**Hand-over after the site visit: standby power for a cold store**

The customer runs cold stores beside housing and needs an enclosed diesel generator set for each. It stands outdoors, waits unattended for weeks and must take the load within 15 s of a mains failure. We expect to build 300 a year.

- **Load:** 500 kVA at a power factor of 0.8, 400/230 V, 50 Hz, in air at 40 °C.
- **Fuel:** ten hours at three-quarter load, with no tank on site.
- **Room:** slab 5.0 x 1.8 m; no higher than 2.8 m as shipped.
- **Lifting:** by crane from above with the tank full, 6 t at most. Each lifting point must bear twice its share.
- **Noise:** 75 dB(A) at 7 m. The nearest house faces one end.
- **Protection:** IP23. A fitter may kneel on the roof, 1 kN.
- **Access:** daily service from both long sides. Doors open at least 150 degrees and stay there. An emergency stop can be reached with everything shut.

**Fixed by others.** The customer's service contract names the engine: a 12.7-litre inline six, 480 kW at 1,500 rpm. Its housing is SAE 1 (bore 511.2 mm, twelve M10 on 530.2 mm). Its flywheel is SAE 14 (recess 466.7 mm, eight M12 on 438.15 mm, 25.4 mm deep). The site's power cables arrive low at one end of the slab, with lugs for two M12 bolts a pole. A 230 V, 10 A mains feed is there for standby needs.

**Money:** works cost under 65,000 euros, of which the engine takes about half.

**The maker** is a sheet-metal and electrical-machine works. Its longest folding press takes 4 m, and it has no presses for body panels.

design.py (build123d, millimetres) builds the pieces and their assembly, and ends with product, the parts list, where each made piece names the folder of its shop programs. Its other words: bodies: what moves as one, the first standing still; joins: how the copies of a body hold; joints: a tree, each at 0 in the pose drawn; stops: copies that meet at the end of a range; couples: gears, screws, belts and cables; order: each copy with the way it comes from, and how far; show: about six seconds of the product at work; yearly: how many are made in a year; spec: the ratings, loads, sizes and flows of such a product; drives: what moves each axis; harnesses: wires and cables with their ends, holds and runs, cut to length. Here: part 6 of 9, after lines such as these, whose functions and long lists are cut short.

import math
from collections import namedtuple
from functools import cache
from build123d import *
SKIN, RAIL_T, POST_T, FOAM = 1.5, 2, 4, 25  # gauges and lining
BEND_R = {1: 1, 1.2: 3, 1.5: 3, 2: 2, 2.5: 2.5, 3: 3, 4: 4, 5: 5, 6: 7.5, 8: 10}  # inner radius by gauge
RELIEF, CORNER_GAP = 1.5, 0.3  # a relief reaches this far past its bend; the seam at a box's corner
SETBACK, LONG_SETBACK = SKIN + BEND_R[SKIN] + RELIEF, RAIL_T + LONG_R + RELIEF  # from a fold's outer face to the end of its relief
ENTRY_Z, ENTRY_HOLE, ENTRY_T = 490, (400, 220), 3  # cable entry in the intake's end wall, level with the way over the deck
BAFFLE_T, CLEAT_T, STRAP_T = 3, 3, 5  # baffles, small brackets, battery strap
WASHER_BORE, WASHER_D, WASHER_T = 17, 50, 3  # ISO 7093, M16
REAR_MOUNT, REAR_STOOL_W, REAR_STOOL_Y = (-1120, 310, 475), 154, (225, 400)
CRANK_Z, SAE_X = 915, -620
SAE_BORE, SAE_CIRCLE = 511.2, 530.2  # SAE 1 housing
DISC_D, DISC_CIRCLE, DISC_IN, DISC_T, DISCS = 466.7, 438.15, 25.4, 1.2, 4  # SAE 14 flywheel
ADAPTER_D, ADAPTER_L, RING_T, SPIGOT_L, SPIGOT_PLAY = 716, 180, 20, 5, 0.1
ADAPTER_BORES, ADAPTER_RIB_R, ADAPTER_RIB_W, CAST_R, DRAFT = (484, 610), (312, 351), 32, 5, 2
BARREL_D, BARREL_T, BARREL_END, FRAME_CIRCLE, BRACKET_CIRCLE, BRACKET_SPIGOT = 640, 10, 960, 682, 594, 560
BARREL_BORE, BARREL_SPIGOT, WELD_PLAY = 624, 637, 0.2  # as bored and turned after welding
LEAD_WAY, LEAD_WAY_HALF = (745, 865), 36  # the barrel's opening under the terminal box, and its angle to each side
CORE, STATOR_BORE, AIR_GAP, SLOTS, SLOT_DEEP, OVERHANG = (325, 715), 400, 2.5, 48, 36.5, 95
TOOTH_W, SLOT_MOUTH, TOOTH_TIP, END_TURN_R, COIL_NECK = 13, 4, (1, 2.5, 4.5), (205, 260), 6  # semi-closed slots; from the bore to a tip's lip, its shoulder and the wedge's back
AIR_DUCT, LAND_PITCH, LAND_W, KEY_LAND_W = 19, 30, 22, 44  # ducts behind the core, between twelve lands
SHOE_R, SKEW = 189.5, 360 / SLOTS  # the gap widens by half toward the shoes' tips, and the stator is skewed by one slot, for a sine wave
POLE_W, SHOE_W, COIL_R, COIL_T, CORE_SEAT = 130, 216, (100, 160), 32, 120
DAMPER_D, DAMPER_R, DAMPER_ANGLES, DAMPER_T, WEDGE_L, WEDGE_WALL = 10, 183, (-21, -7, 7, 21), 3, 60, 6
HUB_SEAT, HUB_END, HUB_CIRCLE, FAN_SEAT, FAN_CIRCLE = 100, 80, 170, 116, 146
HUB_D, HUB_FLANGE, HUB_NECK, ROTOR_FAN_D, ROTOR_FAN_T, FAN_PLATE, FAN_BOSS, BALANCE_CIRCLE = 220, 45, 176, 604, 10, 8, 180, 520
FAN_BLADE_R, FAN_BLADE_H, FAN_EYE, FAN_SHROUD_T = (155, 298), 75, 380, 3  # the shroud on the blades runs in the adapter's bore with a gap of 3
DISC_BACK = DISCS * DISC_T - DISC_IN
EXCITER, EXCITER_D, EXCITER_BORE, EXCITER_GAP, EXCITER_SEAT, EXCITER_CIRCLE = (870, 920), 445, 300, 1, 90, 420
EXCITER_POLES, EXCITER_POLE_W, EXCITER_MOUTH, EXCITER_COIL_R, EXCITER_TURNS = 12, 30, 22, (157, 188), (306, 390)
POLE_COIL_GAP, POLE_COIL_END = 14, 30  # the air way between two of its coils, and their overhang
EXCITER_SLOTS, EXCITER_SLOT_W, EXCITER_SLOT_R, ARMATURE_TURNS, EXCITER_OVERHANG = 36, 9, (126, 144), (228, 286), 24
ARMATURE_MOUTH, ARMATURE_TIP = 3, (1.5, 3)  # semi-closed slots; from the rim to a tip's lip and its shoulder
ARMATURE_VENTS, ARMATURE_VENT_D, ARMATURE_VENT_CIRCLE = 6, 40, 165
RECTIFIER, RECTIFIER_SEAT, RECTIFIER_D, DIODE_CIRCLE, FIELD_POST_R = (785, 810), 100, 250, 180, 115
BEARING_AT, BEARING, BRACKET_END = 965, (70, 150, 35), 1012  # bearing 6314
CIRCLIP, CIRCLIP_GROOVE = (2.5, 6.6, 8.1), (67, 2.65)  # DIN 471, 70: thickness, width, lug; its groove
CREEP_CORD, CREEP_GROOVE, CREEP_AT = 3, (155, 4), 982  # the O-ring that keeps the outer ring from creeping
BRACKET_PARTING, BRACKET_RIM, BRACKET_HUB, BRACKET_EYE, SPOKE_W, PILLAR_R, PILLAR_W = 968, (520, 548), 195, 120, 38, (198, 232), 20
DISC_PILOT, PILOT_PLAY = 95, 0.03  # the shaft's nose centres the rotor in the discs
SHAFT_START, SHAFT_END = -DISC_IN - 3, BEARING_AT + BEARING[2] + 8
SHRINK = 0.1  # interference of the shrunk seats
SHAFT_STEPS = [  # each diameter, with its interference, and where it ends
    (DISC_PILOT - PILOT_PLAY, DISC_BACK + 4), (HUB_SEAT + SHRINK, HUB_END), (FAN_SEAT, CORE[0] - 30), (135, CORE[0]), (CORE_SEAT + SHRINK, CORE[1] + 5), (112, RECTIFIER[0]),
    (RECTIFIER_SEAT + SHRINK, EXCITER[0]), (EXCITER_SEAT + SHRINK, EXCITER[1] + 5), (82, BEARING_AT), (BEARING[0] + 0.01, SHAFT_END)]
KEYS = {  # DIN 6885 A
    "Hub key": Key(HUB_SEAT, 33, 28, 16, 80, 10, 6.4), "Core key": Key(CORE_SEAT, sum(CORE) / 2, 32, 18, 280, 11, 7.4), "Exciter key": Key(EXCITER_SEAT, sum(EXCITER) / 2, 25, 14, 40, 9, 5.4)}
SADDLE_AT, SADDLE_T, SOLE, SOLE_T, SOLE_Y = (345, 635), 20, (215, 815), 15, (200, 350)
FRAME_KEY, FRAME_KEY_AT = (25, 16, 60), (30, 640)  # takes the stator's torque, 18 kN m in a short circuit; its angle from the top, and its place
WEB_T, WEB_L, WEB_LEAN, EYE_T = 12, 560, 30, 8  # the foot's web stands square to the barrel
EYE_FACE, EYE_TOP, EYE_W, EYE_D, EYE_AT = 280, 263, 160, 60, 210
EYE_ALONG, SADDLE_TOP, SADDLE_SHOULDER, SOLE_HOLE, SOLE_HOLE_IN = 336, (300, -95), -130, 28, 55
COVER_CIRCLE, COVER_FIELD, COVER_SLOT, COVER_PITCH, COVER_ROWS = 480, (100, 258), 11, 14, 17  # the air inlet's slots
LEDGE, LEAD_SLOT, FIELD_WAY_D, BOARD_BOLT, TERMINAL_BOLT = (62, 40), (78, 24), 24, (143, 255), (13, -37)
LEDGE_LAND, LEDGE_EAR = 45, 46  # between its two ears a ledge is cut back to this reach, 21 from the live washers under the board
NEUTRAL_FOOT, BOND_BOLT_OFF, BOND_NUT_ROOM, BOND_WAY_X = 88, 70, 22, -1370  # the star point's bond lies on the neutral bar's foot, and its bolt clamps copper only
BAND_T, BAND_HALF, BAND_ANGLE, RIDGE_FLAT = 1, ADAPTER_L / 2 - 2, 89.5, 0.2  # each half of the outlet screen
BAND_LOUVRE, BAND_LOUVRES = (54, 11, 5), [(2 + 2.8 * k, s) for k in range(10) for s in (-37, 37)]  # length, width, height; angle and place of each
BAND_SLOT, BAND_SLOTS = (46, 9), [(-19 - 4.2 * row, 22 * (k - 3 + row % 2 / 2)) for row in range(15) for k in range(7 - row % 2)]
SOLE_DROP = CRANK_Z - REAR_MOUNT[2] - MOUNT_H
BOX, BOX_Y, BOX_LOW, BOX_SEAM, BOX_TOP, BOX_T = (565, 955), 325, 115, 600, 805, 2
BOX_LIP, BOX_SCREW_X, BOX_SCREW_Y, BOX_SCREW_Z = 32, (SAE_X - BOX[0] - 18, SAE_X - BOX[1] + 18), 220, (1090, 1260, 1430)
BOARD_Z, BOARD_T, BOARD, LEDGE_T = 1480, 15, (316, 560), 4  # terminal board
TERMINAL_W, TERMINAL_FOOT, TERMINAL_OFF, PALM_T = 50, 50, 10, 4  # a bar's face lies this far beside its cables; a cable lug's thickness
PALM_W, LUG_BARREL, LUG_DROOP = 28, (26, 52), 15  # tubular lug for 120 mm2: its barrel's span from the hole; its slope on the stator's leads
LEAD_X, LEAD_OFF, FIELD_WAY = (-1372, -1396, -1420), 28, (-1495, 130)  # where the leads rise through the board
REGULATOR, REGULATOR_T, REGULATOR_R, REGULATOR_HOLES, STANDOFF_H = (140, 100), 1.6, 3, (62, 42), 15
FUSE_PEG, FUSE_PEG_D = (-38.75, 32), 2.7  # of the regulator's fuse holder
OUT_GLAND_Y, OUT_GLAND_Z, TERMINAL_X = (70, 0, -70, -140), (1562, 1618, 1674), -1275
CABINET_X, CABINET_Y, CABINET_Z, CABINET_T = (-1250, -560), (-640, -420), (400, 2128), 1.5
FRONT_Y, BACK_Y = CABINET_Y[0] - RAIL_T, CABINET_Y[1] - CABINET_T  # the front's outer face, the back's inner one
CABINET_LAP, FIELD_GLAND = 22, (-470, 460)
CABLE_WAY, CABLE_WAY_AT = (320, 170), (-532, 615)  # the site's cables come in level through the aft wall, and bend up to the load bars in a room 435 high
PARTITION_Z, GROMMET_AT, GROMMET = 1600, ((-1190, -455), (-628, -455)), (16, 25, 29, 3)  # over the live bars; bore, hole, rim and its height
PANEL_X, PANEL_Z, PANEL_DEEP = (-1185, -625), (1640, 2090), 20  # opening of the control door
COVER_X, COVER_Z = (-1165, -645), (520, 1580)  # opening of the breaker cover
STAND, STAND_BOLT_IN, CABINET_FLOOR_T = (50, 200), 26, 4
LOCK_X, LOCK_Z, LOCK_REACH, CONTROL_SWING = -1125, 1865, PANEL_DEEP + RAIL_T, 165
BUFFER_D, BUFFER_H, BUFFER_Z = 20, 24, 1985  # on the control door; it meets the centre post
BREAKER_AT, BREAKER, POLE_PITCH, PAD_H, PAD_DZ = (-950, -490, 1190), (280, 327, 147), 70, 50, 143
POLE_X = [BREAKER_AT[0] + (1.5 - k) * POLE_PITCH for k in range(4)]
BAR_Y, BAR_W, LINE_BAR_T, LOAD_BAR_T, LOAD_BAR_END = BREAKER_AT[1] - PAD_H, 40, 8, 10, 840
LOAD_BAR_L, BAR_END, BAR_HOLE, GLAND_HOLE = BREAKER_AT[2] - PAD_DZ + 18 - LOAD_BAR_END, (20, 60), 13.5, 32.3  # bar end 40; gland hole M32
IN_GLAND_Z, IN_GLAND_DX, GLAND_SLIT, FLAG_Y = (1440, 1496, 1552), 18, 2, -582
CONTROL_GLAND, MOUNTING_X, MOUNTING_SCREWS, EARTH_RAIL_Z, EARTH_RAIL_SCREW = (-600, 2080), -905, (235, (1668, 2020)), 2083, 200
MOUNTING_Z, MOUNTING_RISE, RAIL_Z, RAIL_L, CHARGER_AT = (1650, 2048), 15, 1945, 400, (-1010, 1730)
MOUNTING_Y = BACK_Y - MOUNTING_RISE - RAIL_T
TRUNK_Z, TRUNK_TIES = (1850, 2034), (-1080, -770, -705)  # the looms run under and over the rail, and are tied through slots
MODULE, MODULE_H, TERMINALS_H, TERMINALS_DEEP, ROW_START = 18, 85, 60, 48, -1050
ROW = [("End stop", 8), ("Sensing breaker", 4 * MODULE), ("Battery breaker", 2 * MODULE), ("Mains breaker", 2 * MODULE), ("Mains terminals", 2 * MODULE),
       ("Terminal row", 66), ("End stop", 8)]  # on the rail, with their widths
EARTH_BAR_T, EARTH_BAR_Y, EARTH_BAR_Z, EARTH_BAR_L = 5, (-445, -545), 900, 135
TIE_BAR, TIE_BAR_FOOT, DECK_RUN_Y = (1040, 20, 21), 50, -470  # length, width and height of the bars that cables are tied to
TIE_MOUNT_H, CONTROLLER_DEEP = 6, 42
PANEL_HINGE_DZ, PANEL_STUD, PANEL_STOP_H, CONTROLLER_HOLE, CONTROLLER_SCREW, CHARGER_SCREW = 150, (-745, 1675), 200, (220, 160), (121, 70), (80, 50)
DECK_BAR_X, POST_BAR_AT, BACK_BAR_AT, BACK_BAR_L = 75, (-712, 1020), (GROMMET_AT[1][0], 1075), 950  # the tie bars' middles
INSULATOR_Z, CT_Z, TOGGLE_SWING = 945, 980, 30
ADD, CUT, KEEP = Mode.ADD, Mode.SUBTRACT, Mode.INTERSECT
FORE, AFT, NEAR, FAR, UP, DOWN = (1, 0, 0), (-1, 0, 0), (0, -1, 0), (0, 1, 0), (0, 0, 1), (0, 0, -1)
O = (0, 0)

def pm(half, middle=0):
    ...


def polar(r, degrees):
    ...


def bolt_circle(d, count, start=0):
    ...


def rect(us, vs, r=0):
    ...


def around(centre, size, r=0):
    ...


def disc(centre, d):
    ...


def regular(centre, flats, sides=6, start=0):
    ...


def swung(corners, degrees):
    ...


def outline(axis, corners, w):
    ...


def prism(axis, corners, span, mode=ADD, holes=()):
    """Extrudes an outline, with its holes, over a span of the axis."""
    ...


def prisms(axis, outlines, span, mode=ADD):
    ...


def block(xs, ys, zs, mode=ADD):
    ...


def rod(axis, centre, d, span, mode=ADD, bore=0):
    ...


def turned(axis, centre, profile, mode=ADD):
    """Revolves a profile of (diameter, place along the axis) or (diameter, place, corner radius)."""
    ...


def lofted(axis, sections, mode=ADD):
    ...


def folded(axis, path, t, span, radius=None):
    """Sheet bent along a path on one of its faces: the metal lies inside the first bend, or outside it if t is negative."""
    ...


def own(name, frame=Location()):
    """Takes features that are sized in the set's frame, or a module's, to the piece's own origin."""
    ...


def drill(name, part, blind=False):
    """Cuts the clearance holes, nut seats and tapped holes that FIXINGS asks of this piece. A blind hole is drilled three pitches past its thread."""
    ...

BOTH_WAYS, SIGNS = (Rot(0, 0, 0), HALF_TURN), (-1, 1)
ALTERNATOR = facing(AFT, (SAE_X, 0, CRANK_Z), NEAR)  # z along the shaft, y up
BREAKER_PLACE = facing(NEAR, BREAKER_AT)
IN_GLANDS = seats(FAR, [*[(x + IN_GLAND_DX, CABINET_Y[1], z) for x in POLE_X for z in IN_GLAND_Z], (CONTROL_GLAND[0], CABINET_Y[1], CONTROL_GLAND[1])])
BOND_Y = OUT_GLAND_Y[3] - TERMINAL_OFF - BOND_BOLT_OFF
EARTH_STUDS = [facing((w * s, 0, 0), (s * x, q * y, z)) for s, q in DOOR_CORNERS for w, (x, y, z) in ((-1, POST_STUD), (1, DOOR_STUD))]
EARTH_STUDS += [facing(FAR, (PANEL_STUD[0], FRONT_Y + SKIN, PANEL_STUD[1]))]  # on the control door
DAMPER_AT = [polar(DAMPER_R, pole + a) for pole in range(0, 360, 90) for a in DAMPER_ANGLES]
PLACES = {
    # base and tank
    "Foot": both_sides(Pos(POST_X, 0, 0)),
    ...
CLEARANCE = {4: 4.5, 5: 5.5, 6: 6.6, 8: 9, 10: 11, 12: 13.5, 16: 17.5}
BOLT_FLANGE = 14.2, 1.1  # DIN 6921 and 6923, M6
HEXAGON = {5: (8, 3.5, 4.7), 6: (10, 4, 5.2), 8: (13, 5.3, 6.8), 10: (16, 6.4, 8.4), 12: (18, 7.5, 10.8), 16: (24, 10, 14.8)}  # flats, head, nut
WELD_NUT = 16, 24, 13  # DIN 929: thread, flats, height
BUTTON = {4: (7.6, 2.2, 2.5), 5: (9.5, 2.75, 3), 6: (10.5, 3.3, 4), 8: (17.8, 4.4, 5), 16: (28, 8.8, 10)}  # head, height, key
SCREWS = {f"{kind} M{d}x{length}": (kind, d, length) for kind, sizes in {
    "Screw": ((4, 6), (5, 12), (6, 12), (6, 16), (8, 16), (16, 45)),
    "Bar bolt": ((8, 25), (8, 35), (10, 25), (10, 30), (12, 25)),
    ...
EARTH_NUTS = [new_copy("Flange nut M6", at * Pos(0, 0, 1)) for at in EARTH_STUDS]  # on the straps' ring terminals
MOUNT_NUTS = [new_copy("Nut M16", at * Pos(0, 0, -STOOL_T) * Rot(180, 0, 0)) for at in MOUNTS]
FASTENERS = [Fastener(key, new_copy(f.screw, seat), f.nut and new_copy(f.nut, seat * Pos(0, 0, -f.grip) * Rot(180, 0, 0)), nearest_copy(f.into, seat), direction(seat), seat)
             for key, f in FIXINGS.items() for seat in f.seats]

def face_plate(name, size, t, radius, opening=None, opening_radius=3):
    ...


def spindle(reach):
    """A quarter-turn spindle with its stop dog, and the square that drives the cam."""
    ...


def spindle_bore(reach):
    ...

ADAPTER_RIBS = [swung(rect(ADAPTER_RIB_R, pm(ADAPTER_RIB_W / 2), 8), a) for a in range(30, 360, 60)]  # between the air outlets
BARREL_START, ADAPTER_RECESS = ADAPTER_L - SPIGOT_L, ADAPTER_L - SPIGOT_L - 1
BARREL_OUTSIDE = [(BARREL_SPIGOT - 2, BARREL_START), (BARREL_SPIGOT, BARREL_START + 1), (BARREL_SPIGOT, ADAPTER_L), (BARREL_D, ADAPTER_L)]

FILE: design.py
BARREL_INSIDE = [(BARREL_BORE + 1, BARREL_START), (BARREL_BORE + 1, CORE[0] - 5), (BARREL_BORE, CORE[0]), (BARREL_BORE, CORE[1]), (BARREL_D - 2 * BARREL_T, CORE[1])]  # lead-in, seat, shoulder
BRACKET_FACE, BRACKET_FLANGE, BEARING_SEAT = BARREL_END - SPIGOT_L, BARREL_END + RING_T, BEARING[1] + 0.02
BRACKET_OUTSIDE = [(BRACKET_SPIGOT - SPIGOT_PLAY - 2, BRACKET_FACE), (BRACKET_SPIGOT - SPIGOT_PLAY, BRACKET_FACE + 1), (BRACKET_SPIGOT - SPIGOT_PLAY, BARREL_END), (BARREL_D, BARREL_END),
                   (BARREL_D, BRACKET_FLANGE), (BRACKET_RIM[1] + 6, BRACKET_FLANGE), (BRACKET_RIM[1], BRACKET_FLANGE + 3), (BRACKET_RIM[1], BRACKET_END)]
BRACKET_BORE = [(BEARING_SEAT + 2, BARREL_END - 4), (BEARING_SEAT + 2, BARREL_END), (BEARING_SEAT, BARREL_END + 3),  # the outer ring floats 2 each way
                (BEARING_SEAT, BEARING_AT + BEARING[2] + 2), (BRACKET_EYE, BEARING_AT + BEARING[2] + 2), (BRACKET_EYE, BRACKET_END)]
BRACKET_PILLARS = [swung(rect(PILLAR_R, pm(PILLAR_W / 2), 8), a) for a in range(45, 360, 90)]
HUB_L, TERMINAL_H = HUB_END - DISC_BACK, OUT_GLAND_Z[-1] + 20 - BOARD_Z - BOARD_T


def make_adapter():
    back, (front_bore, back_bore), spigot = ADAPTER_L - RING_T, ADAPTER_BORES, SAE_BORE - SPIGOT_PLAY
    with BuildPart() as adapter:
        turned("Z", O, [(front_bore, -SPIGOT_L), (spigot - 2, -SPIGOT_L), (spigot, 1 - SPIGOT_L), (spigot, 0), (ADAPTER_D, 0), (ADAPTER_D, RING_T), (front_bore, RING_T)])  # SAE 1 spigot
        rod("Z", O, ADAPTER_D, (back, ADAPTER_L), bore=back_bore)
        prisms("Z", ADAPTER_RIBS, (RING_T, back))
        fillet([e for e in adapter.edges() if round(e.center().Z, 3) in (RING_T, back) and e.length < 100], CAST_R)
        rod("Z", O, BARREL_SPIGOT + SPIGOT_PLAY, (ADAPTER_RECESS, ADAPTER_L), CUT)
        drill("Adapter", adapter, blind=True)
    return adapter.part


def make_outlet_screen():
    r, (long, wide, high) = ADAPTER_D / 2, BAND_LOUVRE
    with BuildPart() as screen:
        rod("Z", O, ADAPTER_D + 2 * BAND_T, pm(BAND_HALF), bore=ADAPTER_D)
        prism("Z", [O, polar(2 * r, -BAND_ANGLE), (2 * r, 0), polar(2 * r, BAND_ANGLE)], pm(BAND_HALF), KEEP)
        drill("Outlet screen", screen)
        with Locations([Rot(0, 0, a) * Pos(0, 0, s) for a, s in BAND_LOUVRES]):  # hoods that open downward
            for face, mode in ((r + BAND_T, ADD), (r, CUT)):
                root, ridge = around(O, (wide, long)), rect((-wide / 2, 0.1 - wide / 2), pm(long / 2 - high))
                lofted("X", [(face - 0.5, root), (face, root), (face + high, ridge)], mode)
            prism("X", around(O, (2 * wide, long)), (r + BAND_T + high - RIDGE_FLAT, r + 2 * high), CUT)
        with Locations([Rot(0, 0, a) * Pos(0, 0, s) for a, s in BAND_SLOTS]):
            prism("X", around(O, BAND_SLOT), pm(3, r), CUT)
    return screen.part


def frame_keyway(name, end_play):
    wide, high, long = FRAME_KEY
    with own(name, PLACES["Frame key"][0]):
        block(pm((wide + WELD_PLAY) / 2), (-high / 2, high), pm((long + end_play) / 2), CUT)


def make_frame_key():  # welded into the barrel under the terminal box
    with BuildPart() as key:
        block(*(pm(size / 2) for size in FRAME_KEY))
    return key.part


def make_barrel():
    with BuildPart() as barrel:
        with own("Barrel", ALTERNATOR):
            turned("Z", O, [*BARREL_OUTSIDE, (BARREL_D, BARREL_END), (BARREL_D - 2 * BARREL_T, BARREL_END), *reversed(BARREL_INSIDE)])
            prism("Z", [O, *(polar(BARREL_D, a) for a in pm(LEAD_WAY_HALF, 90))], LEAD_WAY, CUT)
        frame_keyway("Barrel", WELD_PLAY)
    return barrel.part


def make_barrel_flange():
    with BuildPart() as flange:
        rod("Z", O, ADAPTER_D, (0, RING_T), bore=BARREL_D + WELD_PLAY)
        drill("Barrel flange", flange)
    return flange.part


def make_barrel_ring():
    with BuildPart() as ring:
        rod("Z", O, BARREL_D - 2 * BARREL_T - WELD_PLAY, (-RING_T, 0), bore=BRACKET_SPIGOT)
        drill("Barrel ring", ring)
    return ring.part


def make_saddle():
    low, toe, (c, s) = SOLE_T - SOLE_DROP, SOLE_Y[1] - 8, polar(1, WEB_LEAN)
    along_web = [((WEB_T / 2 - y * s) / c, y) for y in (SADDLE_TOP[1], low)]
    with BuildPart() as saddle:
        prism("Z", [*along_web, (toe, low), (toe, SADDLE_SHOULDER, 20), SADDLE_TOP], pm(SADDLE_T / 2))
        rod("Z", O, BARREL_D, pm(SADDLE_T), CUT)
    return saddle.part


def make_foot_web():
    c, s = polar(1, WEB_LEAN)
    with BuildPart() as web:
        block(pm(WEB_T / 2), ((SOLE_T - SOLE_DROP + s * WEB_T / 2) / c + BARREL_D / 2, 0), pm(WEB_L / 2))
    return web.part


def make_sole_plate():
    with BuildPart() as sole, own("Sole plate"):
        prism("Z", rect([SAE_X - s for s in SOLE], SOLE_Y, 6), (CRANK_Z - SOLE_DROP, CRANK_Z - SOLE_DROP + SOLE_T),
              holes=[disc((SAE_X - s, REAR_MOUNT[1]), SOLE_HOLE) for s in (SOLE[0] + SOLE_HOLE_IN, SOLE[1] - SOLE_HOLE_IN)])
        drill("Sole plate", sole)
    return sole.part


def make_lifting_eye():
    foot, root = (math.sqrt((BARREL_D / 2) ** 2 - (face - EYE_T) ** 2) for face in (EYE_FACE, EYE_TOP))
    with BuildPart() as eye:
        folded("Z", [(EYE_FACE, foot), (EYE_FACE, EYE_TOP), (root, EYE_TOP)], EYE_T, pm(EYE_W / 2))
        rod("X", (EYE_AT, 0), EYE_D, (EYE_FACE - EYE_T, EYE_FACE), CUT)
    return eye.part


def slot_ring(count, radii, wide):
    return [swung(rect(radii, pm(wide / 2)), (k + 0.5) * 360 / count) for k in range(count)]


def flanked_slots(count, flank):
    return [swung([*flank, *((r, -half) for r, half in reversed(flank))], (k + 0.5) * 360 / count) for k in range(count)]


def slot_wedges(count, flank, long):
    """They are driven in along the slots, between the wires and the teeth's tips."""
    with BuildPart() as wedges:
        prisms("Z", flanked_slots(count, flank[1:4]), (0, long))
    return wedges.part


def winding(slots, long, overhang, ends):
    """Conductors in their slots, and the ring of end turns at each face of the core."""
    with BuildPart() as part:
        for zs in ((-overhang, -COIL_NECK), (long + overhang, long + COIL_NECK)):
            turned("Z", O, [(ends[0], zs[0], 10), (ends[1], zs[0], 10), (ends[1], zs[1]), (ends[0], zs[1])])
        prisms("Z", slots, (-COIL_NECK, long + COIL_NECK))
    return part.part


SLOT_R = [STATOR_BORE / 2 + deep for deep in (*TOOTH_TIP, TOOTH_TIP[2] + SLOT_DEEP)]
CORE_L, EXCITER_L = CORE[1] - CORE[0], EXCITER[1] - EXCITER[0]
# A slot's flank as (radius, half width): mouth, lip, shoulder, the wedge's back, floor. The stator's teeth have parallel sides.
STATOR_SLOT = [(STATOR_BORE / 2 - 1, SLOT_MOUTH / 2), (SLOT_R[0], SLOT_MOUTH / 2), *((r, (r * math.sin(math.pi / SLOTS) - TOOTH_W / 2) / math.cos(math.pi / SLOTS)) for r in SLOT_R[1:])]
ARMATURE_R = EXCITER_BORE / 2 - EXCITER_GAP
ARMATURE_SLOT = [(ARMATURE_R + 1, ARMATURE_MOUTH / 2), (ARMATURE_R - ARMATURE_TIP[0], ARMATURE_MOUTH / 2), *((r, EXCITER_SLOT_W / 2) for r in (ARMATURE_R - ARMATURE_TIP[1], *EXCITER_SLOT_R[::-1]))]
DAMPER_L, COIL_EYE = CORE_L + 2 * DAMPER_T + 4, CORE_L + 2 * DAMPER_T + 16


def make_stator_core():  # its slots are drawn without their skew
    lands = [swung(rect((0, BARREL_D), pm((KEY_LAND_W if a == 90 + FRAME_KEY_AT[0] else LAND_W) / 2)), a) for a in range(0, 360, LAND_PITCH)]
    with BuildPart() as core:
        rod("Z", O, BARREL_BORE - 2 * AIR_DUCT, (0, CORE_L))
        prisms("Z", lands, (0, CORE_L))
        rod("Z", O, BARREL_BORE + SHRINK, (0, CORE_L), KEEP, bore=STATOR_BORE)
        prisms("Z", flanked_slots(SLOTS, STATOR_SLOT), (0, CORE_L), CUT)
        frame_keyway("Stator core", 2)
    return core.part


def make_stator_winding():
    return winding(flanked_slots(SLOTS, STATOR_SLOT[3:]), CORE_L, OVERHANG, [2 * r for r in END_TURN_R])


def make_stator_wedges():
    return slot_wedges(SLOTS, STATOR_SLOT, CORE_L)


def keyway(name, long):
    key = KEYS[name]
    block(pm(key.wide / 2), (0, key.seat / 2 + key.in_hub), (0, long), CUT)


def pole_shoe(long):
    crown = Solid.make_cylinder(SHOE_R, long, Plane((STATOR_BORE / 2 - AIR_GAP - SHOE_R, 0, 0), x_dir=AFT))
    return crown & Solid.make_box(SHOE_R, SHOE_W, long, Plane((COIL_R[1], -SHOE_W / 2, 0)))


def pole_cross(long, bore):
    """Four poles with their shoes, and the holes for the damper bars."""
    prisms("Z", [swung(rect(pm(COIL_R[1]), pm(POLE_W / 2)), a) for a in (0, 90)], (0, long))
    for a in range(0, 360, 90):
        add(pole_shoe(long).rotate(Axis.Z, a))
    prism("Z", around(O, (2 * COIL_R[0], 2 * COIL_R[0]), 20), (0, long))
    rod("Z", O, bore, (0, long), CUT)
    prisms("Z", [disc(at, DAMPER_D + 0.2) for at in DAMPER_AT], (0, long), CUT)


def make_rotor_core(bore=CORE_SEAT):
    with BuildPart() as core:
        pole_cross(CORE_L, bore)
        keyway("Core key", CORE_L)
    return core.part


def make_damper_plate():
    with BuildPart() as plate:
        pole_cross(DAMPER_T, 150)
    return plate.part


def make_damper_bar():
    with BuildPart() as bar:
        rod("Z", O, DAMPER_D, pm(DAMPER_L / 2))
    return bar.part


def wedge_section(inset):
    """Between two coils' flanks, and under the tips of their pole shoes."""
    flank, shoe, tip = POLE_W / 2 + COIL_T + inset, COIL_R[1] - 2 * inset, SHOE_W / 2 + inset / 2
    return [(flank + 5, flank), (shoe, flank), (shoe, tip), (tip, shoe), (flank, shoe), (flank, flank + 5)]


def make_coil_wedge():  # hollow for the cooling air
    with BuildPart() as wedge:
        prism("Z", wedge_section(0), pm(WEDGE_L / 2), holes=[wedge_section(WEDGE_WALL)])
    return wedge.part


def make_field_coil():
    with BuildPart() as coil:
        prism("Z", around(O, (POLE_W + 2 * COIL_T, COIL_EYE + 2 * COIL_T), COIL_T + 8), (0, COIL_R[1] - COIL_R[0]), holes=[around(O, (POLE_W, COIL_EYE), 8)])
    return coil.part


def shaft_profile():
    """Diameters and places from the drive end on. Each step is chamfered on the side from which the pieces go on."""
    corners, start, collar = [], SHAFT_START, max(SHAFT_STEPS)[1]
    for d, end in SHAFT_STEPS:
        corners += [(d - 2, start), (d, start + 2), (d, end)] if end <= collar else [(d, start), (d, end - 2), (d - 2, end)]
        start = end
    return corners


def make_shaft():
    groove = BEARING_AT + BEARING[2]
    with BuildPart() as shaft:
        turned("Z", O, [(0, SHAFT_START), *shaft_profile(), (0, SHAFT_END)])
        rod("Z", O, BEARING[1], (groove, groove + CIRCLIP_GROOVE[1]), CUT, CIRCLIP_GROOVE[0])
        for name, key in KEYS.items():
            with own("Shaft", PLACES[name][0]):
                prism("Y", around(O, (key.wide, key.long), key.wide / 2), (0, key.high), CUT)
    return shaft.part


def parallel_key(name):
    size = KEYS[name]
    with BuildPart() as key:
        prism("Y", around(O, (size.wide, size.long), size.wide / 2), (0, size.high))
    return key.part


def make_hub_key():
    return parallel_key("Hub key")


def make_core_key():
    return parallel_key("Core key")


def make_exciter_key():
    return parallel_key("Exciter key")


def make_circlip():
    (t, wide, lug), groove = CIRCLIP, CIRCLIP_GROOVE[0]
    with BuildPart() as clip:
        rod("Z", (0, 0.2 * wide), groove + 1.6 * wide, (0, t))
        prism("Z", rect(pm(10), (-groove / 2 - lug + 1, 0), 2), (0, t), holes=[disc((u, -groove / 2 - 3.5), 3) for u in pm(7)])
        rod("Z", O, groove, (0, t), CUT)
        block(pm(4), (-groove, 0), (0, t), CUT)
    return clip.part


def make_creep_ring():
    with BuildPart() as ring:
        Torus((CREEP_GROOVE[0] - CREEP_CORD) / 2, CREEP_CORD / 2)
    return ring.part


def make_hub():
    with BuildPart() as hub:
        turned("Z", O, [(HUB_SEAT, 0), (HUB_D - 4, 0), (HUB_D, 2), (HUB_D, HUB_FLANGE), (HUB_NECK, HUB_FLANGE, 4), (HUB_NECK, HUB_L), (HUB_SEAT + 2, HUB_L), (HUB_SEAT, HUB_L - 1)])
        keyway("Hub key", HUB_L)
        drill("Hub", hub, blind=True)
    return hub.part


def make_coupling_disc(bore=DISC_PILOT):  # SAE 14
    with BuildPart() as plate:
        rod("Z", O, DISC_D - 0.1, (0, DISC_T), bore=bore)
        drill("Coupling disc", plate)
    return plate.part


@cache
def rotor_fan_casting():
    """A back plate with a boss and twelve radial blades, without its machining stock."""
    with BuildPart() as fan:
        turned("Z", O, [(0, 0), (ROTOR_FAN_D, 0), (ROTOR_FAN_D, FAN_PLATE), (FAN_BOSS + 8, FAN_PLATE), (FAN_BOSS, ROTOR_FAN_T), (0, ROTOR_FAN_T)])
        extrude([Face(outline("Z", swung(rect(FAN_BLADE_R, pm(4.5), 4), a), FAN_PLATE)) for a in range(0, 360, 30)], FAN_BLADE_H, UP, taper=DRAFT)
        fillet([e for e in fan.edges() if abs(e.center().Z - FAN_PLATE) < 1e-3 and e.length < FAN_BOSS], 3)
    return fan.part


def make_rotor_fan():
    with BuildPart() as fan:
        add(rotor_fan_casting())
        rod("Z", O, FAN_SEAT + SPIGOT_PLAY, (0, ROTOR_FAN_T), CUT)
        prisms("Z", [disc(at, CLEARANCE[8]) for at in bolt_circle(BALANCE_CIRCLE, 12, 15)], (0, ROTOR_FAN_T), CUT)  # for the balance weights
        drill("Rotor fan", fan)
    return fan.part


def make_rotor_fan_shroud():
    with BuildPart() as shroud:
        rod("Z", O, ROTOR_FAN_D, (0, FAN_SHROUD_T), bore=FAN_EYE)
    return shroud.part


@cache
def end_bracket_casting():
    """Rim, four spokes and hub, and the pillars for the exciter, without its machining stock."""
    parting, top, tip = (s - BARREL_END for s in (BRACKET_PARTING, BRACKET_END, EXCITER[1] - SPIGOT_L))
    with BuildSketch(Plane.XY.offset(parting)) as windows:
        Circle(BRACKET_RIM[0] / 2)
        Circle(BRACKET_HUB / 2, mode=CUT)
        for a in (45, 135):
            Rectangle(BARREL_D, SPOKE_W, rotation=a, mode=CUT)
        fillet(windows.vertices(), 12)
    with BuildPart() as bracket:
        with own("End bracket", ALTERNATOR):
            turned("Z", O, [(0, BARREL_END), (BRACKET_HUB - 18, BARREL_END, 3), (BRACKET_HUB - 12, BRACKET_PARTING, 4), (BRACKET_RIM[0] + 10, BRACKET_PARTING, 4),
                            (BRACKET_RIM[0] + 14, BRACKET_FACE), *BRACKET_OUTSIDE, (0, BRACKET_END)])
        extrude(windows.sketch, top - parting, UP, taper=-DRAFT, mode=CUT)
        extrude([Face(outline("Z", pillar, tip)) for pillar in BRACKET_PILLARS], parting - tip, UP, taper=-DRAFT)
        fillet([e for wire in bracket.faces().filter_by_position(Axis.Z, parting, parting)[0].inner_wires() if wire.length < 200 for e in wire.edges()], CAST_R)
    return bracket.part


def make_end_bracket():
    across, wide = CREEP_GROOVE
    with BuildPart() as bracket:
        add(end_bracket_casting())
        with own("End bracket", ALTERNATOR):
            turned("Z", O, [(0, BARREL_END - 4), *BRACKET_BORE, (0, BRACKET_END)], CUT)
            rod("Z", O, across, pm(wide / 2, CREEP_AT), CUT)
            rod("Z", O, EXCITER_D + SPIGOT_PLAY, (EXCITER[0], EXCITER[1]), CUT)  # centres the exciter's stator
        drill("End bracket", bracket, blind=True)
    return bracket.part


def make_inlet_cover():
    (hub, rim), half, screw = COVER_FIELD, COVER_SLOT / 2, round(polar(COVER_CIRCLE / 2, 45)[0])
    heights = [COVER_PITCH * k for k in range(-COVER_ROWS, COVER_ROWS + 1)]
    rows = [(v, math.sqrt(rim**2 - (abs(v) + half) ** 2), math.sqrt(max(hub**2 - (abs(v) - half) ** 2, COVER_SLOT**2))) for v in heights]
    slots = [rect((q * round(inner), q * round(min(outer, screw - 20) if abs(abs(v) - screw) < 15 else outer)), pm(half, v)) for v, outer, inner in rows for q in SIGNS]
    with BuildPart() as cover:
        prism("Z", disc(O, BRACKET_RIM[1]), (0, SKIN), holes=slots)
        drill("Inlet cover", cover)
    return cover.part


def exciter_half_slots(gap):
    """Each lies along the straight flank of a pole, behind its shoe, and leaves this gap to its neighbour."""
    step, (inner, outer) = 360 / EXCITER_POLES, EXCITER_COIL_R
    c, s = polar(1, step / 2)
    half = [*((r, (r * s - EXCITER_POLE_W / 2) / c) for r in EXCITER_COIL_R), (outer, gap / 2), (inner, gap / 2)]
    return [swung([(r, q * v) for r, v in half], (k + 0.5) * step) for k in range(EXCITER_POLES) for q in SIGNS]


def make_exciter_stator_core():
    with BuildPart() as core:
        rod("Z", O, EXCITER_D, (0, EXCITER_L), bore=EXCITER_BORE)
        prisms("Z", exciter_half_slots(0), (0, EXCITER_L), CUT)
        prisms("Z", slot_ring(EXCITER_POLES, (EXCITER_BORE / 2 - 2, EXCITER_COIL_R[0]), EXCITER_MOUTH), (0, EXCITER_L), CUT)
        drill("Exciter stator core", core)
    return core.part


def make_exciter_stator_winding():
    return winding(exciter_half_slots(POLE_COIL_GAP), EXCITER_L, POLE_COIL_END, EXCITER_TURNS)


def make_exciter_rotor_core(bore=EXCITER_SEAT):
    with BuildPart() as core:
        rod("Z", O, 2 * ARMATURE_R, (0, EXCITER_L), bore=bore)
        prisms("Z", flanked_slots(EXCITER_SLOTS, ARMATURE_SLOT), (0, EXCITER_L), CUT)
        prisms("Z", [disc(at, ARMATURE_VENT_D) for at in bolt_circle(ARMATURE_VENT_CIRCLE, ARMATURE_VENTS)], (0, EXCITER_L), CUT)
        keyway("Exciter key", EXCITER_L)
    return core.part


def make_exciter_rotor_winding():
    return winding(flanked_slots(EXCITER_SLOTS, ARMATURE_SLOT[3:]), EXCITER_L, EXCITER_OVERHANG, ARMATURE_TURNS)


def make_exciter_wedges():
    return slot_wedges(EXCITER_SLOTS, ARMATURE_SLOT, EXCITER_L)


def make_rectifier():
    with BuildPart() as ring:
        rod("Z", O, 124, (0, RECTIFIER[1] - RECTIFIER[0]), bore=RECTIFIER_SEAT)
        rod("Z", O, RECTIFIER_D, (0, 8), bore=RECTIFIER_SEAT)
        rod("Z", O, 112, (0, EXCITER[0] - RECTIFIER[0]), bore=RECTIFIER_SEAT)  # its sleeve lies between the shaft's shoulder and the exciter
        prisms("Z", [regular(at, 17) for at in bolt_circle(DIODE_CIRCLE, 6, 30)], (8, 20))
        prisms("Z", [disc(at, 14) for at in bolt_circle(DIODE_CIRCLE, 3)], (8, RECTIFIER[1] - RECTIFIER[0]))  # a post for each phase
    return ring.part


def make_bearing_outer_ring():
    _, outside, wide = BEARING
    with BuildPart() as ring:
        turned("Z", O, [(126, 0), (outside, 0, 2), (outside, wide, 2), (126, wide), (126, wide - 1), (94.1, wide - 1), (94.1, wide - 5.7), (126, wide - 5.7), (126, 5.7), (94.1, 5.7), (94.1, 1), (126, 1)])
    return ring.part


def make_bearing_inner_ring():
    bore, _, wide = BEARING
    with BuildPart() as ring:
        turned("Z", O, [(bore, 0, 2), (94, 0), (94, 5.8), (125.9, 5.8), (125.9, wide - 5.8), (94, wide - 5.8), (94, wide), (bore, wide, 2)])
    return ring.part


def box_end(name, s, inward, ys, lips, openings):
    """An end wall of the terminal box, flanged at both sides and at the heights under lips."""
    half, lip, setback = BOX_Y - BOX_T, s + inward * BOX_LIP, BOX_T + BEND_R[BOX_T] + RELIEF
    with BuildPart() as end, own(name, ALTERNATOR):
        folded("Y", [(-half, lip), (-half, s), (half, s), (half, lip)], BOX_T, [y - way * setback * (y in lips) for y, way in zip(ys, SIGNS)])
        for y in lips:
            folded("X", [(sum(ys) / 2, s), (y, s), (y, lip)], BOX_T, pm(half - setback))
        prisms("Z", openings, (s, s + inward * BOX_T), CUT)
        drill(name, end)
    return end.part


def make_box_front():
    return box_end("Box front", BOX[0], 1, (BOX_LOW, BOX_SEAM), [BOX_SEAM], [disc(O, BARREL_D)])


def make_gland_panel():  # aluminium, so that no steel rings a single core
    return box_end("Gland panel", BOX[0], 1, (BOX_SEAM, BOX_TOP), [BOX_SEAM, BOX_TOP], [disc((-y, z - CRANK_Z), GLAND_HOLE) for y in OUT_GLAND_Y for z in OUT_GLAND_Z])


def make_box_back():
    return box_end("Box back", BOX[1], -1, (BOX_LOW, BOX_TOP), [BOX_TOP], [disc(O, BARREL_D)])


def make_box_side():  # its foot turns in to the barrel
    foot = -BOX_T - BEND_R[BOX_T]
    with BuildPart() as side:
        folded("Z", [(0, BOX_SEAM - BOX_LOW - 1), (0, foot), (-23, foot)], BOX_T, pm((BOX[1] - BOX[0]) / 2))
        drill("Box side", side)
    return side.part


def make_box_hood():
    low = BOX_SEAM - BOX_TOP + 1
    with BuildPart() as hood:
        folded("Z", [(-BOX_Y, low), (-BOX_Y, BOX_T), (BOX_Y, BOX_T), (BOX_Y, low)], BOX_T, pm((BOX[1] - BOX[0]) / 2))
        drill("Box hood", hood)
    return hood.part


def make_board_ledge():
    with BuildPart() as ledge:
        folded("Y", [(0, -LEDGE[1]), (0, 0), (-LEDGE[0], 0)], LEDGE_T, pm(BOARD[1] / 2))
        prism("Z", rect((-2 * LEDGE[0], -LEDGE_LAND), pm(BOARD[1] / 2 - LEDGE_EAR), 6), (-LEDGE_T, 0), CUT)
        drill("Board ledge", ledge)
    return ledge.part

def make_terminal_board():  # a slot for each pole braces its three leads against a short circuit
    slots = [around((LEAD_X[1], y - LEAD_OFF), LEAD_SLOT, 11) for y in OUT_GLAND_Y]
    with BuildPart() as board:
        prism("Z", around(O, BOARD, 6), (0, BOARD_T))
        with own("Terminal board"):
            prisms("Z", [*slots, disc(FIELD_WAY, FIELD_WAY_D), disc((TERMINAL_X, BOND_Y), BOND_NUT_ROOM), around((BOND_WAY_X, BOND_Y), LEAD_SLOT, 11)], (BOARD_Z, BOARD_Z + BOARD_T), CUT)
        drill("Terminal board", board)
    return board.part


def angle_bar(name, foot):
    with BuildPart() as bar:
        folded("X", [(-foot, 0), (0, 0), (0, TERMINAL_H)], LINE_BAR_T, pm(TERMINAL_W / 2))
        drill(name, bar)
    return bar.part


def make_terminal_bar():
    return angle_bar("Terminal bar", TERMINAL_FOOT)


def make_neutral_bar():
    return angle_bar("Neutral bar", NEUTRAL_FOOT)


def make_cable_lug():  # lug M10
    d, axis = 2 * TERMINAL_OFF - 0.5, (0, TERMINAL_OFF)
    with BuildPart() as lug:
        prism("Z", [(-13, -PALM_W / 2, 10), (14, -PALM_W / 2), (14, PALM_W / 2), (-13, PALM_W / 2, 10)], (0, PALM_T), holes=[disc(O, 10.5)])
        lofted("X", [(14, rect(pm(PALM_W / 2), (0, PALM_T), 1.5)), (LUG_BARREL[0], around(axis, (d + 0.2, d + 0.2), 9))])
        rod("X", axis, d, LUG_BARREL)  # crimped solid on the strands
    return lug.part


def make_regulator_board():
    with BuildPart() as board:
        prism("Z", around(O, REGULATOR, REGULATOR_R), (0, REGULATOR_T), holes=[disc(FUSE_PEG, FUSE_PEG_D)])
        drill("Regulator board", board)
    return board.part


# ---------------------------------------------------------------- cabinet
def make_cabinet():
    (left, right), (front, back), (low, high) = CABINET_X, CABINET_Y, CABINET_Z
    with BuildPart() as cabinet, own("Cabinet"):
        folded("Z", [(left, front), (left, back), (right, back), (right, front)], CABINET_T, (low, high))
        prisms("Y", [disc((at.position.X, at.position.Z), GLAND_HOLE) for at in IN_GLANDS], (BACK_Y, back), CUT)
        # a slit joins the four poles' holes in each row, so that no steel rings a single core
        prisms("Y", [rect((POLE_X[-1] + IN_GLAND_DX, POLE_X[0] + IN_GLAND_DX), pm(GLAND_SLIT / 2, z)) for z in IN_GLAND_Z], (BACK_Y, back), CUT)
        prism("X", around(CABLE_WAY_AT, CABLE_WAY[::-1], 15), (left, left + CABINET_T), CUT)
        rod("X", FIELD_GLAND, GLAND_HOLE, (right - CABINET_T, right), CUT)
        drill("Cabinet", cabinet)
    return cabinet.part


def cabinet_lid(name, z, inward, t, openings=()):
    """Its three flanges lap inside the cabinet, for the spot welds."""
    left, right, lip, setback = CABINET_X[0] + CABINET_T, CABINET_X[1] - CABINET_T, z + inward * CABINET_LAP, t + BEND_R[t] + RELIEF
    with BuildPart() as lid, own(name):
        folded("Y", [(left, lip), (left, z), (right, z), (right, lip)], t, (CABINET_Y[0], BACK_Y - setback))
        folded("X", [(BACK_Y, lip), (BACK_Y, z), (BACK_Y - 20, z)], t, (left + setback, right - setback))
        for opening in openings:
            prism("Z", opening, (z, z + inward * t), CUT)
        drill(name, lid)
    return lid.part


def make_cabinet_floor():
    return cabinet_lid("Cabinet floor", CABINET_Z[0], 1, CABINET_FLOOR_T)


def make_cabinet_top():
    return cabinet_lid("Cabinet top", CABINET_Z[1], -1, RAIL_T)


def make_cabinet_partition():  # shuts the live bars off from the room behind the control door
    return cabinet_lid("Cabinet partition", PARTITION_Z, 1, RAIL_T, [disc(at, GROMMET[1]) for at in GROMMET_AT])


def make_grommet():
    bore, hole, rim, high = GROMMET
    with BuildPart() as grommet:
        turned("Z", O, [(bore, -high, 1), (rim, -high, 2), (rim, 0), (hole, 0), (hole, RAIL_T), (rim, RAIL_T), (rim, RAIL_T + high, 2), (bore, RAIL_T + high, 1)])
    return grommet.part


def make_gland_plate():  # aluminium, so that no steel rings a single core; drilled on site
    return face_plate("Gland plate", (CABLE_WAY[0] + 56, CABLE_WAY[1] + 36), ENTRY_T, 8)


def make_mounting_plate():
    edge, step = MOUNTING_SCREWS[0] + 15, MOUNTING_SCREWS[0] - 20
    slots = [around((x, z + dz), (8, 3)) for x in TRUNK_TIES for z in TRUNK_Z for dz in pm(5)]
    with BuildPart() as plate:
        folded("Z", [(-edge, 0), (-step, 0), (-step, -MOUNTING_RISE), (step, -MOUNTING_RISE), (step, 0), (edge, 0)], RAIL_T, [z - RAIL_Z for z in MOUNTING_Z])
        with own("Mounting plate"):
            prisms("Y", slots, (MOUNTING_Y, BACK_Y), CUT)
        drill("Mounting plate", plate)
    return plate.part


def make_tie_bar(long=TIE_BAR[0]):
    (wide, high), step = TIE_BAR[1:], long / 2 - TIE_BAR_FOOT
    with BuildPart() as bar:
        folded("Y", [(-long / 2, 0), (-step, 0), (-step, high - CLEAT_T), (step, high - CLEAT_T), (step, 0), (long / 2, 0)], CLEAT_T, pm(wide / 2))
    return bar.part


def make_cabinet_tie_bar():
    return make_tie_bar(BACK_BAR_L)


def make_tie_mount():
    with BuildPart() as mount:
        prism("Z", around(O, (28, 28), 2), (0, 1.5))
        prism("Y", rect(pm(6), (0, TIE_MOUNT_H)), pm(4), holes=[rect(pm(3), (1.5, 4))])
    return mount.part


def make_earth_bar():  # bar end 40
    with BuildPart() as bar:
        folded("Z", [(0, EARTH_BAR_Y[0] - EARTH_BAR_Y[1]), O, (EARTH_BAR_L, 0)], EARTH_BAR_T, pm(BAR_W / 2))
        prisms("Y", [disc((EARTH_BAR_L - back, 0), BAR_HOLE) for back in BAR_END], (0, EARTH_BAR_T), CUT)
        drill("Earth bar", bar)
    return bar.part


def make_earth_rail():
    with BuildPart() as rail:
        prism("Y", rect(pm(EARTH_RAIL_SCREW + 10), (0, 12)), pm(5), holes=[disc((MODULE * k, 7), 4.5) for k in range(-10, 11)])
        drill("Earth rail", rail)
    return rail.part


def make_cabinet_front():
    with BuildPart() as front, own("Cabinet front"):
        prism("Y", rect(CABINET_X, CABINET_Z, 3), (FRONT_Y, CABINET_Y[0]), holes=[rect(PANEL_X, PANEL_Z, 2), rect(COVER_X, COVER_Z, 8)])
        drill("Cabinet front", front)
    return front.part


def make_control_door_stop():
    deep = PANEL_DEEP - RAIL_T
    with BuildPart() as stop:
        folded("Z", [(-45, 0), (-25, 0), (-25, deep), (9, deep)], RAIL_T, pm(PANEL_STOP_H / 2))
    return stop.part


def make_control_door():
    (left, right), (low, high), back = (PANEL_X[0] + 4, PANEL_X[1] - 4), (PANEL_Z[0] + 3, PANEL_Z[1] - 3), FRONT_Y + PANEL_DEEP
    controller, stud = PLACES["Controller"][0].position, EARTH_STUDS[-1].position
    with BuildPart() as door, own("Control door"):
        folded("Z", [(left, back), (left, FRONT_Y), (right, FRONT_Y), (right, back)], SKIN, (low + SETBACK, high - SETBACK))
        folded("X", [(back, low), (FRONT_Y, low), (FRONT_Y, high), (back, high)], SKIN, (left + SETBACK, right - SETBACK))
        prisms("Y", [around((controller.X, controller.Z), CONTROLLER_HOLE, 2), disc((LOCK_X, LOCK_Z), 22.3), disc((stud.X, stud.Z), 6)], (FRONT_Y, FRONT_Y + SKIN), CUT)
        drill("Control door", door)
    return door.part


def make_door_buffer():
    shoulder = BUFFER_H - BUFFER_D / 2
    with BuildPart() as buffer:
        rod("Z", O, BUFFER_D, (0, shoulder))
        with Locations((0, 0, shoulder)):
            Sphere(BUFFER_D / 2)
    return buffer.part


def make_lock_housing():
    with BuildPart() as housing:
        turned("Z", O, [(0, 4), (26, 4), (28, 0), (22, 0), (22, 1 - LOCK_REACH), (0, 1 - LOCK_REACH)])
        spindle_bore(LOCK_REACH)
    return housing.part


def make_lock_insert():
    with BuildPart() as insert:
        spindle(LOCK_REACH)
        turned("Z", O, [(0, -4), (14, -4), (14, 4.1), (20, 4.1), (20, 8), (0, 8)])
        prism("Z", around(O, (7, 36), 3), (8, 24))
        block(pm(1), pm(5), (16, 24), CUT)  # keyhole
        drill("Lock insert", insert)
    return insert.part


def make_controller():
    with BuildPart() as controller:
        prism("Z", around(O, (258, 184), 8), (0, 6))
        prism("Z", around(O, (218, 158), 3), (-CONTROLLER_DEEP, 0))
        prism("Z", around((10, 35), (100, 55), 3), (5, 6), CUT)  # display
        prisms("Z", [disc((36 * k, -55), 20) for k in range(-2, 3)] + [disc((-78 + u, 35 + v), 12) for u, v in bolt_circle(36, 4)], (6, 7))
        drill("Controller", controller)
    return controller.part


def make_battery_charger():
    with BuildPart() as charger:
        prism("Z", around(O, (180, 125), 5), (0, 3))
        prism("Z", around(O, (135, 125), 5), (3, 75))
        drill("Battery charger", charger)
    return charger.part


def make_hat_rail():  # DIN rail 35 x 7.5
    with BuildPart() as rail:
        folded("X", [(-17.5, 6.5), (-13.5, 6.5), (-13.5, 0), (13.5, 0), (13.5, 6.5), (17.5, 6.5)], -1, pm(RAIL_L / 2))
        drill("Hat rail", rail)
    return rail.part


def rail_case(name, half):
    """A case that clips on the DIN rail, from one half of its section."""
    side = [(17.6, 7.5), (17.6, 6.5), (17, 6.5), (18.5, 2), *half]
    prism("X", side + [(-v, w) for v, w in reversed(side)], pm(dict(ROW)[name] / 2))


def rail_terminals(name):
    with BuildPart() as row:
        rail_case(name, [(19.5, 2), (19.5, 16), (TERMINALS_H / 2, 16), (TERMINALS_H / 2, 38), (12, TERMINALS_DEEP)])
    return row.part


def make_terminal_row():
    return rail_terminals("Terminal row")


def make_mains_terminals():
    return rail_terminals("Mains terminals")


def make_end_stop():
    with BuildPart() as stop:
        rail_case("End stop", [(22, 2), (22, 25), (10, 35)])
    return stop.part


def rail_breaker(name):
    poles = [(k + 0.5) * MODULE - dict(ROW)[name] / 2 for k in range(dict(ROW)[name] // MODULE)]
    with BuildPart() as breaker:
        rail_case(name, [(MODULE_H / 2, 2), (MODULE_H / 2, 51.5), (22.5, 51.5), (22.5, 75.5)])
        block((poles[0] - 5, poles[-1] + 5), (2, 10), (75.5, 82))  # the toggles, ganged
        prisms("Z", [disc((u, v), 7) for u in poles for v in pm(33)], (44, 51.5), CUT)  # over the terminals' screws
    return breaker.part


def make_sensing_breaker():
    return rail_breaker("Sensing breaker")


def make_battery_breaker():
    return rail_breaker("Battery breaker")


def make_mains_breaker():
    return rail_breaker("Mains breaker")


def make_breaker_cover():
    with BuildPart() as cover, own("Breaker cover"):
        prism("Y", rect((COVER_X[0] - 28, COVER_X[1] + 28), (COVER_Z[0] - 15, COVER_Z[1] + 15), 6), (FRONT_Y - SKIN, FRONT_Y), holes=[around(BREAKER_AT[::2], (124, 134), 4)])
        drill("Breaker cover", cover)
    return cover.part


def make_breaker_plate():
    deep = BACK_Y - BREAKER_AT[1]
    with BuildPart() as plate:
        folded("Z", [(-200, deep), (-165, deep), (-165, 3), (165, 3), (165, deep), (200, deep)], 3, (INSULATOR_Z - 35 - BREAKER_AT[2], 165))
        drill("Breaker plate", plate)
    return plate.part


def make_breaker():
    wide, high, deep = BREAKER
    pivot = (BREAKER_PLACE.inverse() * PLACES["Breaker toggle"][0]).position.Z
    with BuildPart() as breaker:
        prism("Z", around(O, (wide, high), 4), (0, deep))
        prism("Z", around(O, (120, 130), 4), (deep, deep + 10))
        prisms("Z", [around((0, v), (wide + 38, 24), 3) for v in pm(100)], (0, 30))
        prisms("Z", [around((x - BREAKER_AT[0], v), (56, 50)) for x in POLE_X for v in pm(PAD_DZ + 2)], (PAD_H, deep), CUT)  # terminal bays
        with Locations((0, 0, pivot)):
            prisms("X", [swung(rect(pm(8), (0, 60)), a) for a in (-TOGGLE_SWING / 2, 0, TOGGLE_SWING / 2)], pm(15.1), CUT)
            rod("X", O, 24.1, pm(25.1), CUT)
        drill("Breaker", breaker)
    return breaker.part


def make_breaker_toggle():
    with BuildPart() as toggle:
        rod("X", O, 24, pm(25))
        prism("X", swung(rect(pm(8), (0, 80), 3), TOGGLE_SWING / 2), pm(15))
    return toggle.part


def make_line_bar():
    face, foot = IN_GLAND_DX + TERMINAL_OFF + LINE_BAR_T, BREAKER_AT[2] + PAD_DZ
    flag, edge = pm(BAR_W / 2, FLAG_Y - BAR_Y), face - BEND_R[LINE_BAR_T] - 1.5 * LINE_BAR_T
    with BuildPart() as bar:
        block((edge - BAR_W, edge), (-LINE_BAR_T, 0), (-18, 75))
        folded("Z", [(0, 0), (face, 0), (face, flag[0])], LINE_BAR_T, (30, 75))
        block((face - LINE_BAR_T, face), flag, (30, IN_GLAND_Z[-1] + 20 - foot))
        drill("Line bar", bar)
    return bar.part


def make_load_bar():  # bar end 40
    with BuildPart() as bar:
        prism("Y", rect(pm(BAR_W / 2), (0, LOAD_BAR_L)), (-LOAD_BAR_T, 0), holes=[disc((0, z), BAR_HOLE) for z in BAR_END])
        drill("Load bar", bar)
    return bar.part


def make_bar_insulator():
    with BuildPart() as post:
        rod("Z", O, 40, (0, PAD_H))
        prism("Z", regular(O, 46, 8), (15, 35))
        drill("Bar insulator", post)
    return post.part


def make_current_transformer():
    with BuildPart() as case:
        prism("Z", rect(pm(33), (-48, 36), 5), (0, 30), holes=[around(O, (BAR_W + 0.5, LOAD_BAR_T + 0.5))])
        prisms("Z", [rect(pm(8), (q * LOAD_BAR_T / 2, q * 14)) for q in SIGNS], (30, 38))  # the jaws that grip the bar
    return case.part


def make_cable_gland():
    with BuildPart() as gland:
        turned("Z", O, [(0, -10), (32, -10), (32, 9), (34.5, 9), (34.5, 35, 6), (0, 35)])
        for zs in ((0, 8), (10, 22)):
            prism("Z", regular(O, 36), zs)
        turned("Z", O, [(0, -10), (21, -10), (21, 10), (17, 14), (17, 30), (21, 35), (0, 35)], CUT)
    return gland.part


def ring_nut(d, flats, high):
    with BuildPart() as nut:
        prism("Z", regular(O, flats), (0, high), holes=[disc(O, d)])
    return nut.part


def make_gland_nut():
    return ring_nut(32, 41, 7)


def make_lock_nut():
    return ring_nut(22, 27, 5)


def make_stop_button_body():
    with BuildPart() as body:
        turned("Z", O, [(0, -13), (22, -13), (22, 0), (29.5, 0), (29.5, 11, 1.2), (18.2, 11), (18.2, 5.2), (0, 5.2)])
    return body.part


def make_stop_button_head():
    with BuildPart() as head:
        turned("Z", O, [(0, 10.2), (18, 10.2), (18, 20), (40, 20, 1.5), (40, 39, 9.5), (0, 39)])
    return head.part


def make_stop_button_nut():
    with BuildPart() as nut:
        rod("Z", O, 29, (-RAIL_T - 6, -RAIL_T), bore=22)
        prisms("Z", [disc(at, 2.9) for at in bolt_circle(29, 12)], (-RAIL_T - 6, -RAIL_T), CUT)
    return nut.part


def make_stop_button_contacts():
    with BuildPart() as contacts:
        prism("Z", around(O, (29.5, 29.5), 2), (-19, -13))
        prisms("Z", [around((u, 0), (9.7, 38)) for u in pm(5)], (-47, -19))
    return contacts.part


# ---------------------------------------------------------------- standard parts
def make_screw(d, length):
    head, high, key = BUTTON[d]
    with BuildPart() as screw:
        turned("Z", O, [(0, -length), (d, -length), (d, 0), (head, 0), (head, 0.2 * high), (0.7 * head, high, 0.6 * high), (0, high)])
        prism("Z", regular(O, key), (0.35 * high, high), CUT)
    return screw.part


def make_bolt(d, length):
    with BuildPart() as bolt:
        prism("Z", regular(O, HEXAGON[d][0]), (0, HEXAGON[d][1]))
        rod("Z", O, d, (-length, 0))
    return bolt.part


def make_flange_bolt():
    (_, d, length), (across, t) = SCREWS["Flange bolt M6x12"], BOLT_FLANGE
    with BuildPart() as bolt:
        turned("Z", O, [(0, -length), (d, -length), (d, 0), (across, 0), (across, t), (0, t)])
        prism("Z", regular(O, HEXAGON[d][0]), (t, t + HEXAGON[d][2]))
    return bolt.part


def make_nut(d):
    return ring_nut(d, HEXAGON[d][0], HEXAGON[d][2])


def make_weld_nut():
    return ring_nut(*WELD_NUT)


def make_mount_washer():
    with BuildPart() as washer:
        rod("Z", O, WASHER_D, (0, WASHER_T), bore=WASHER_BORE)
    return washer.part
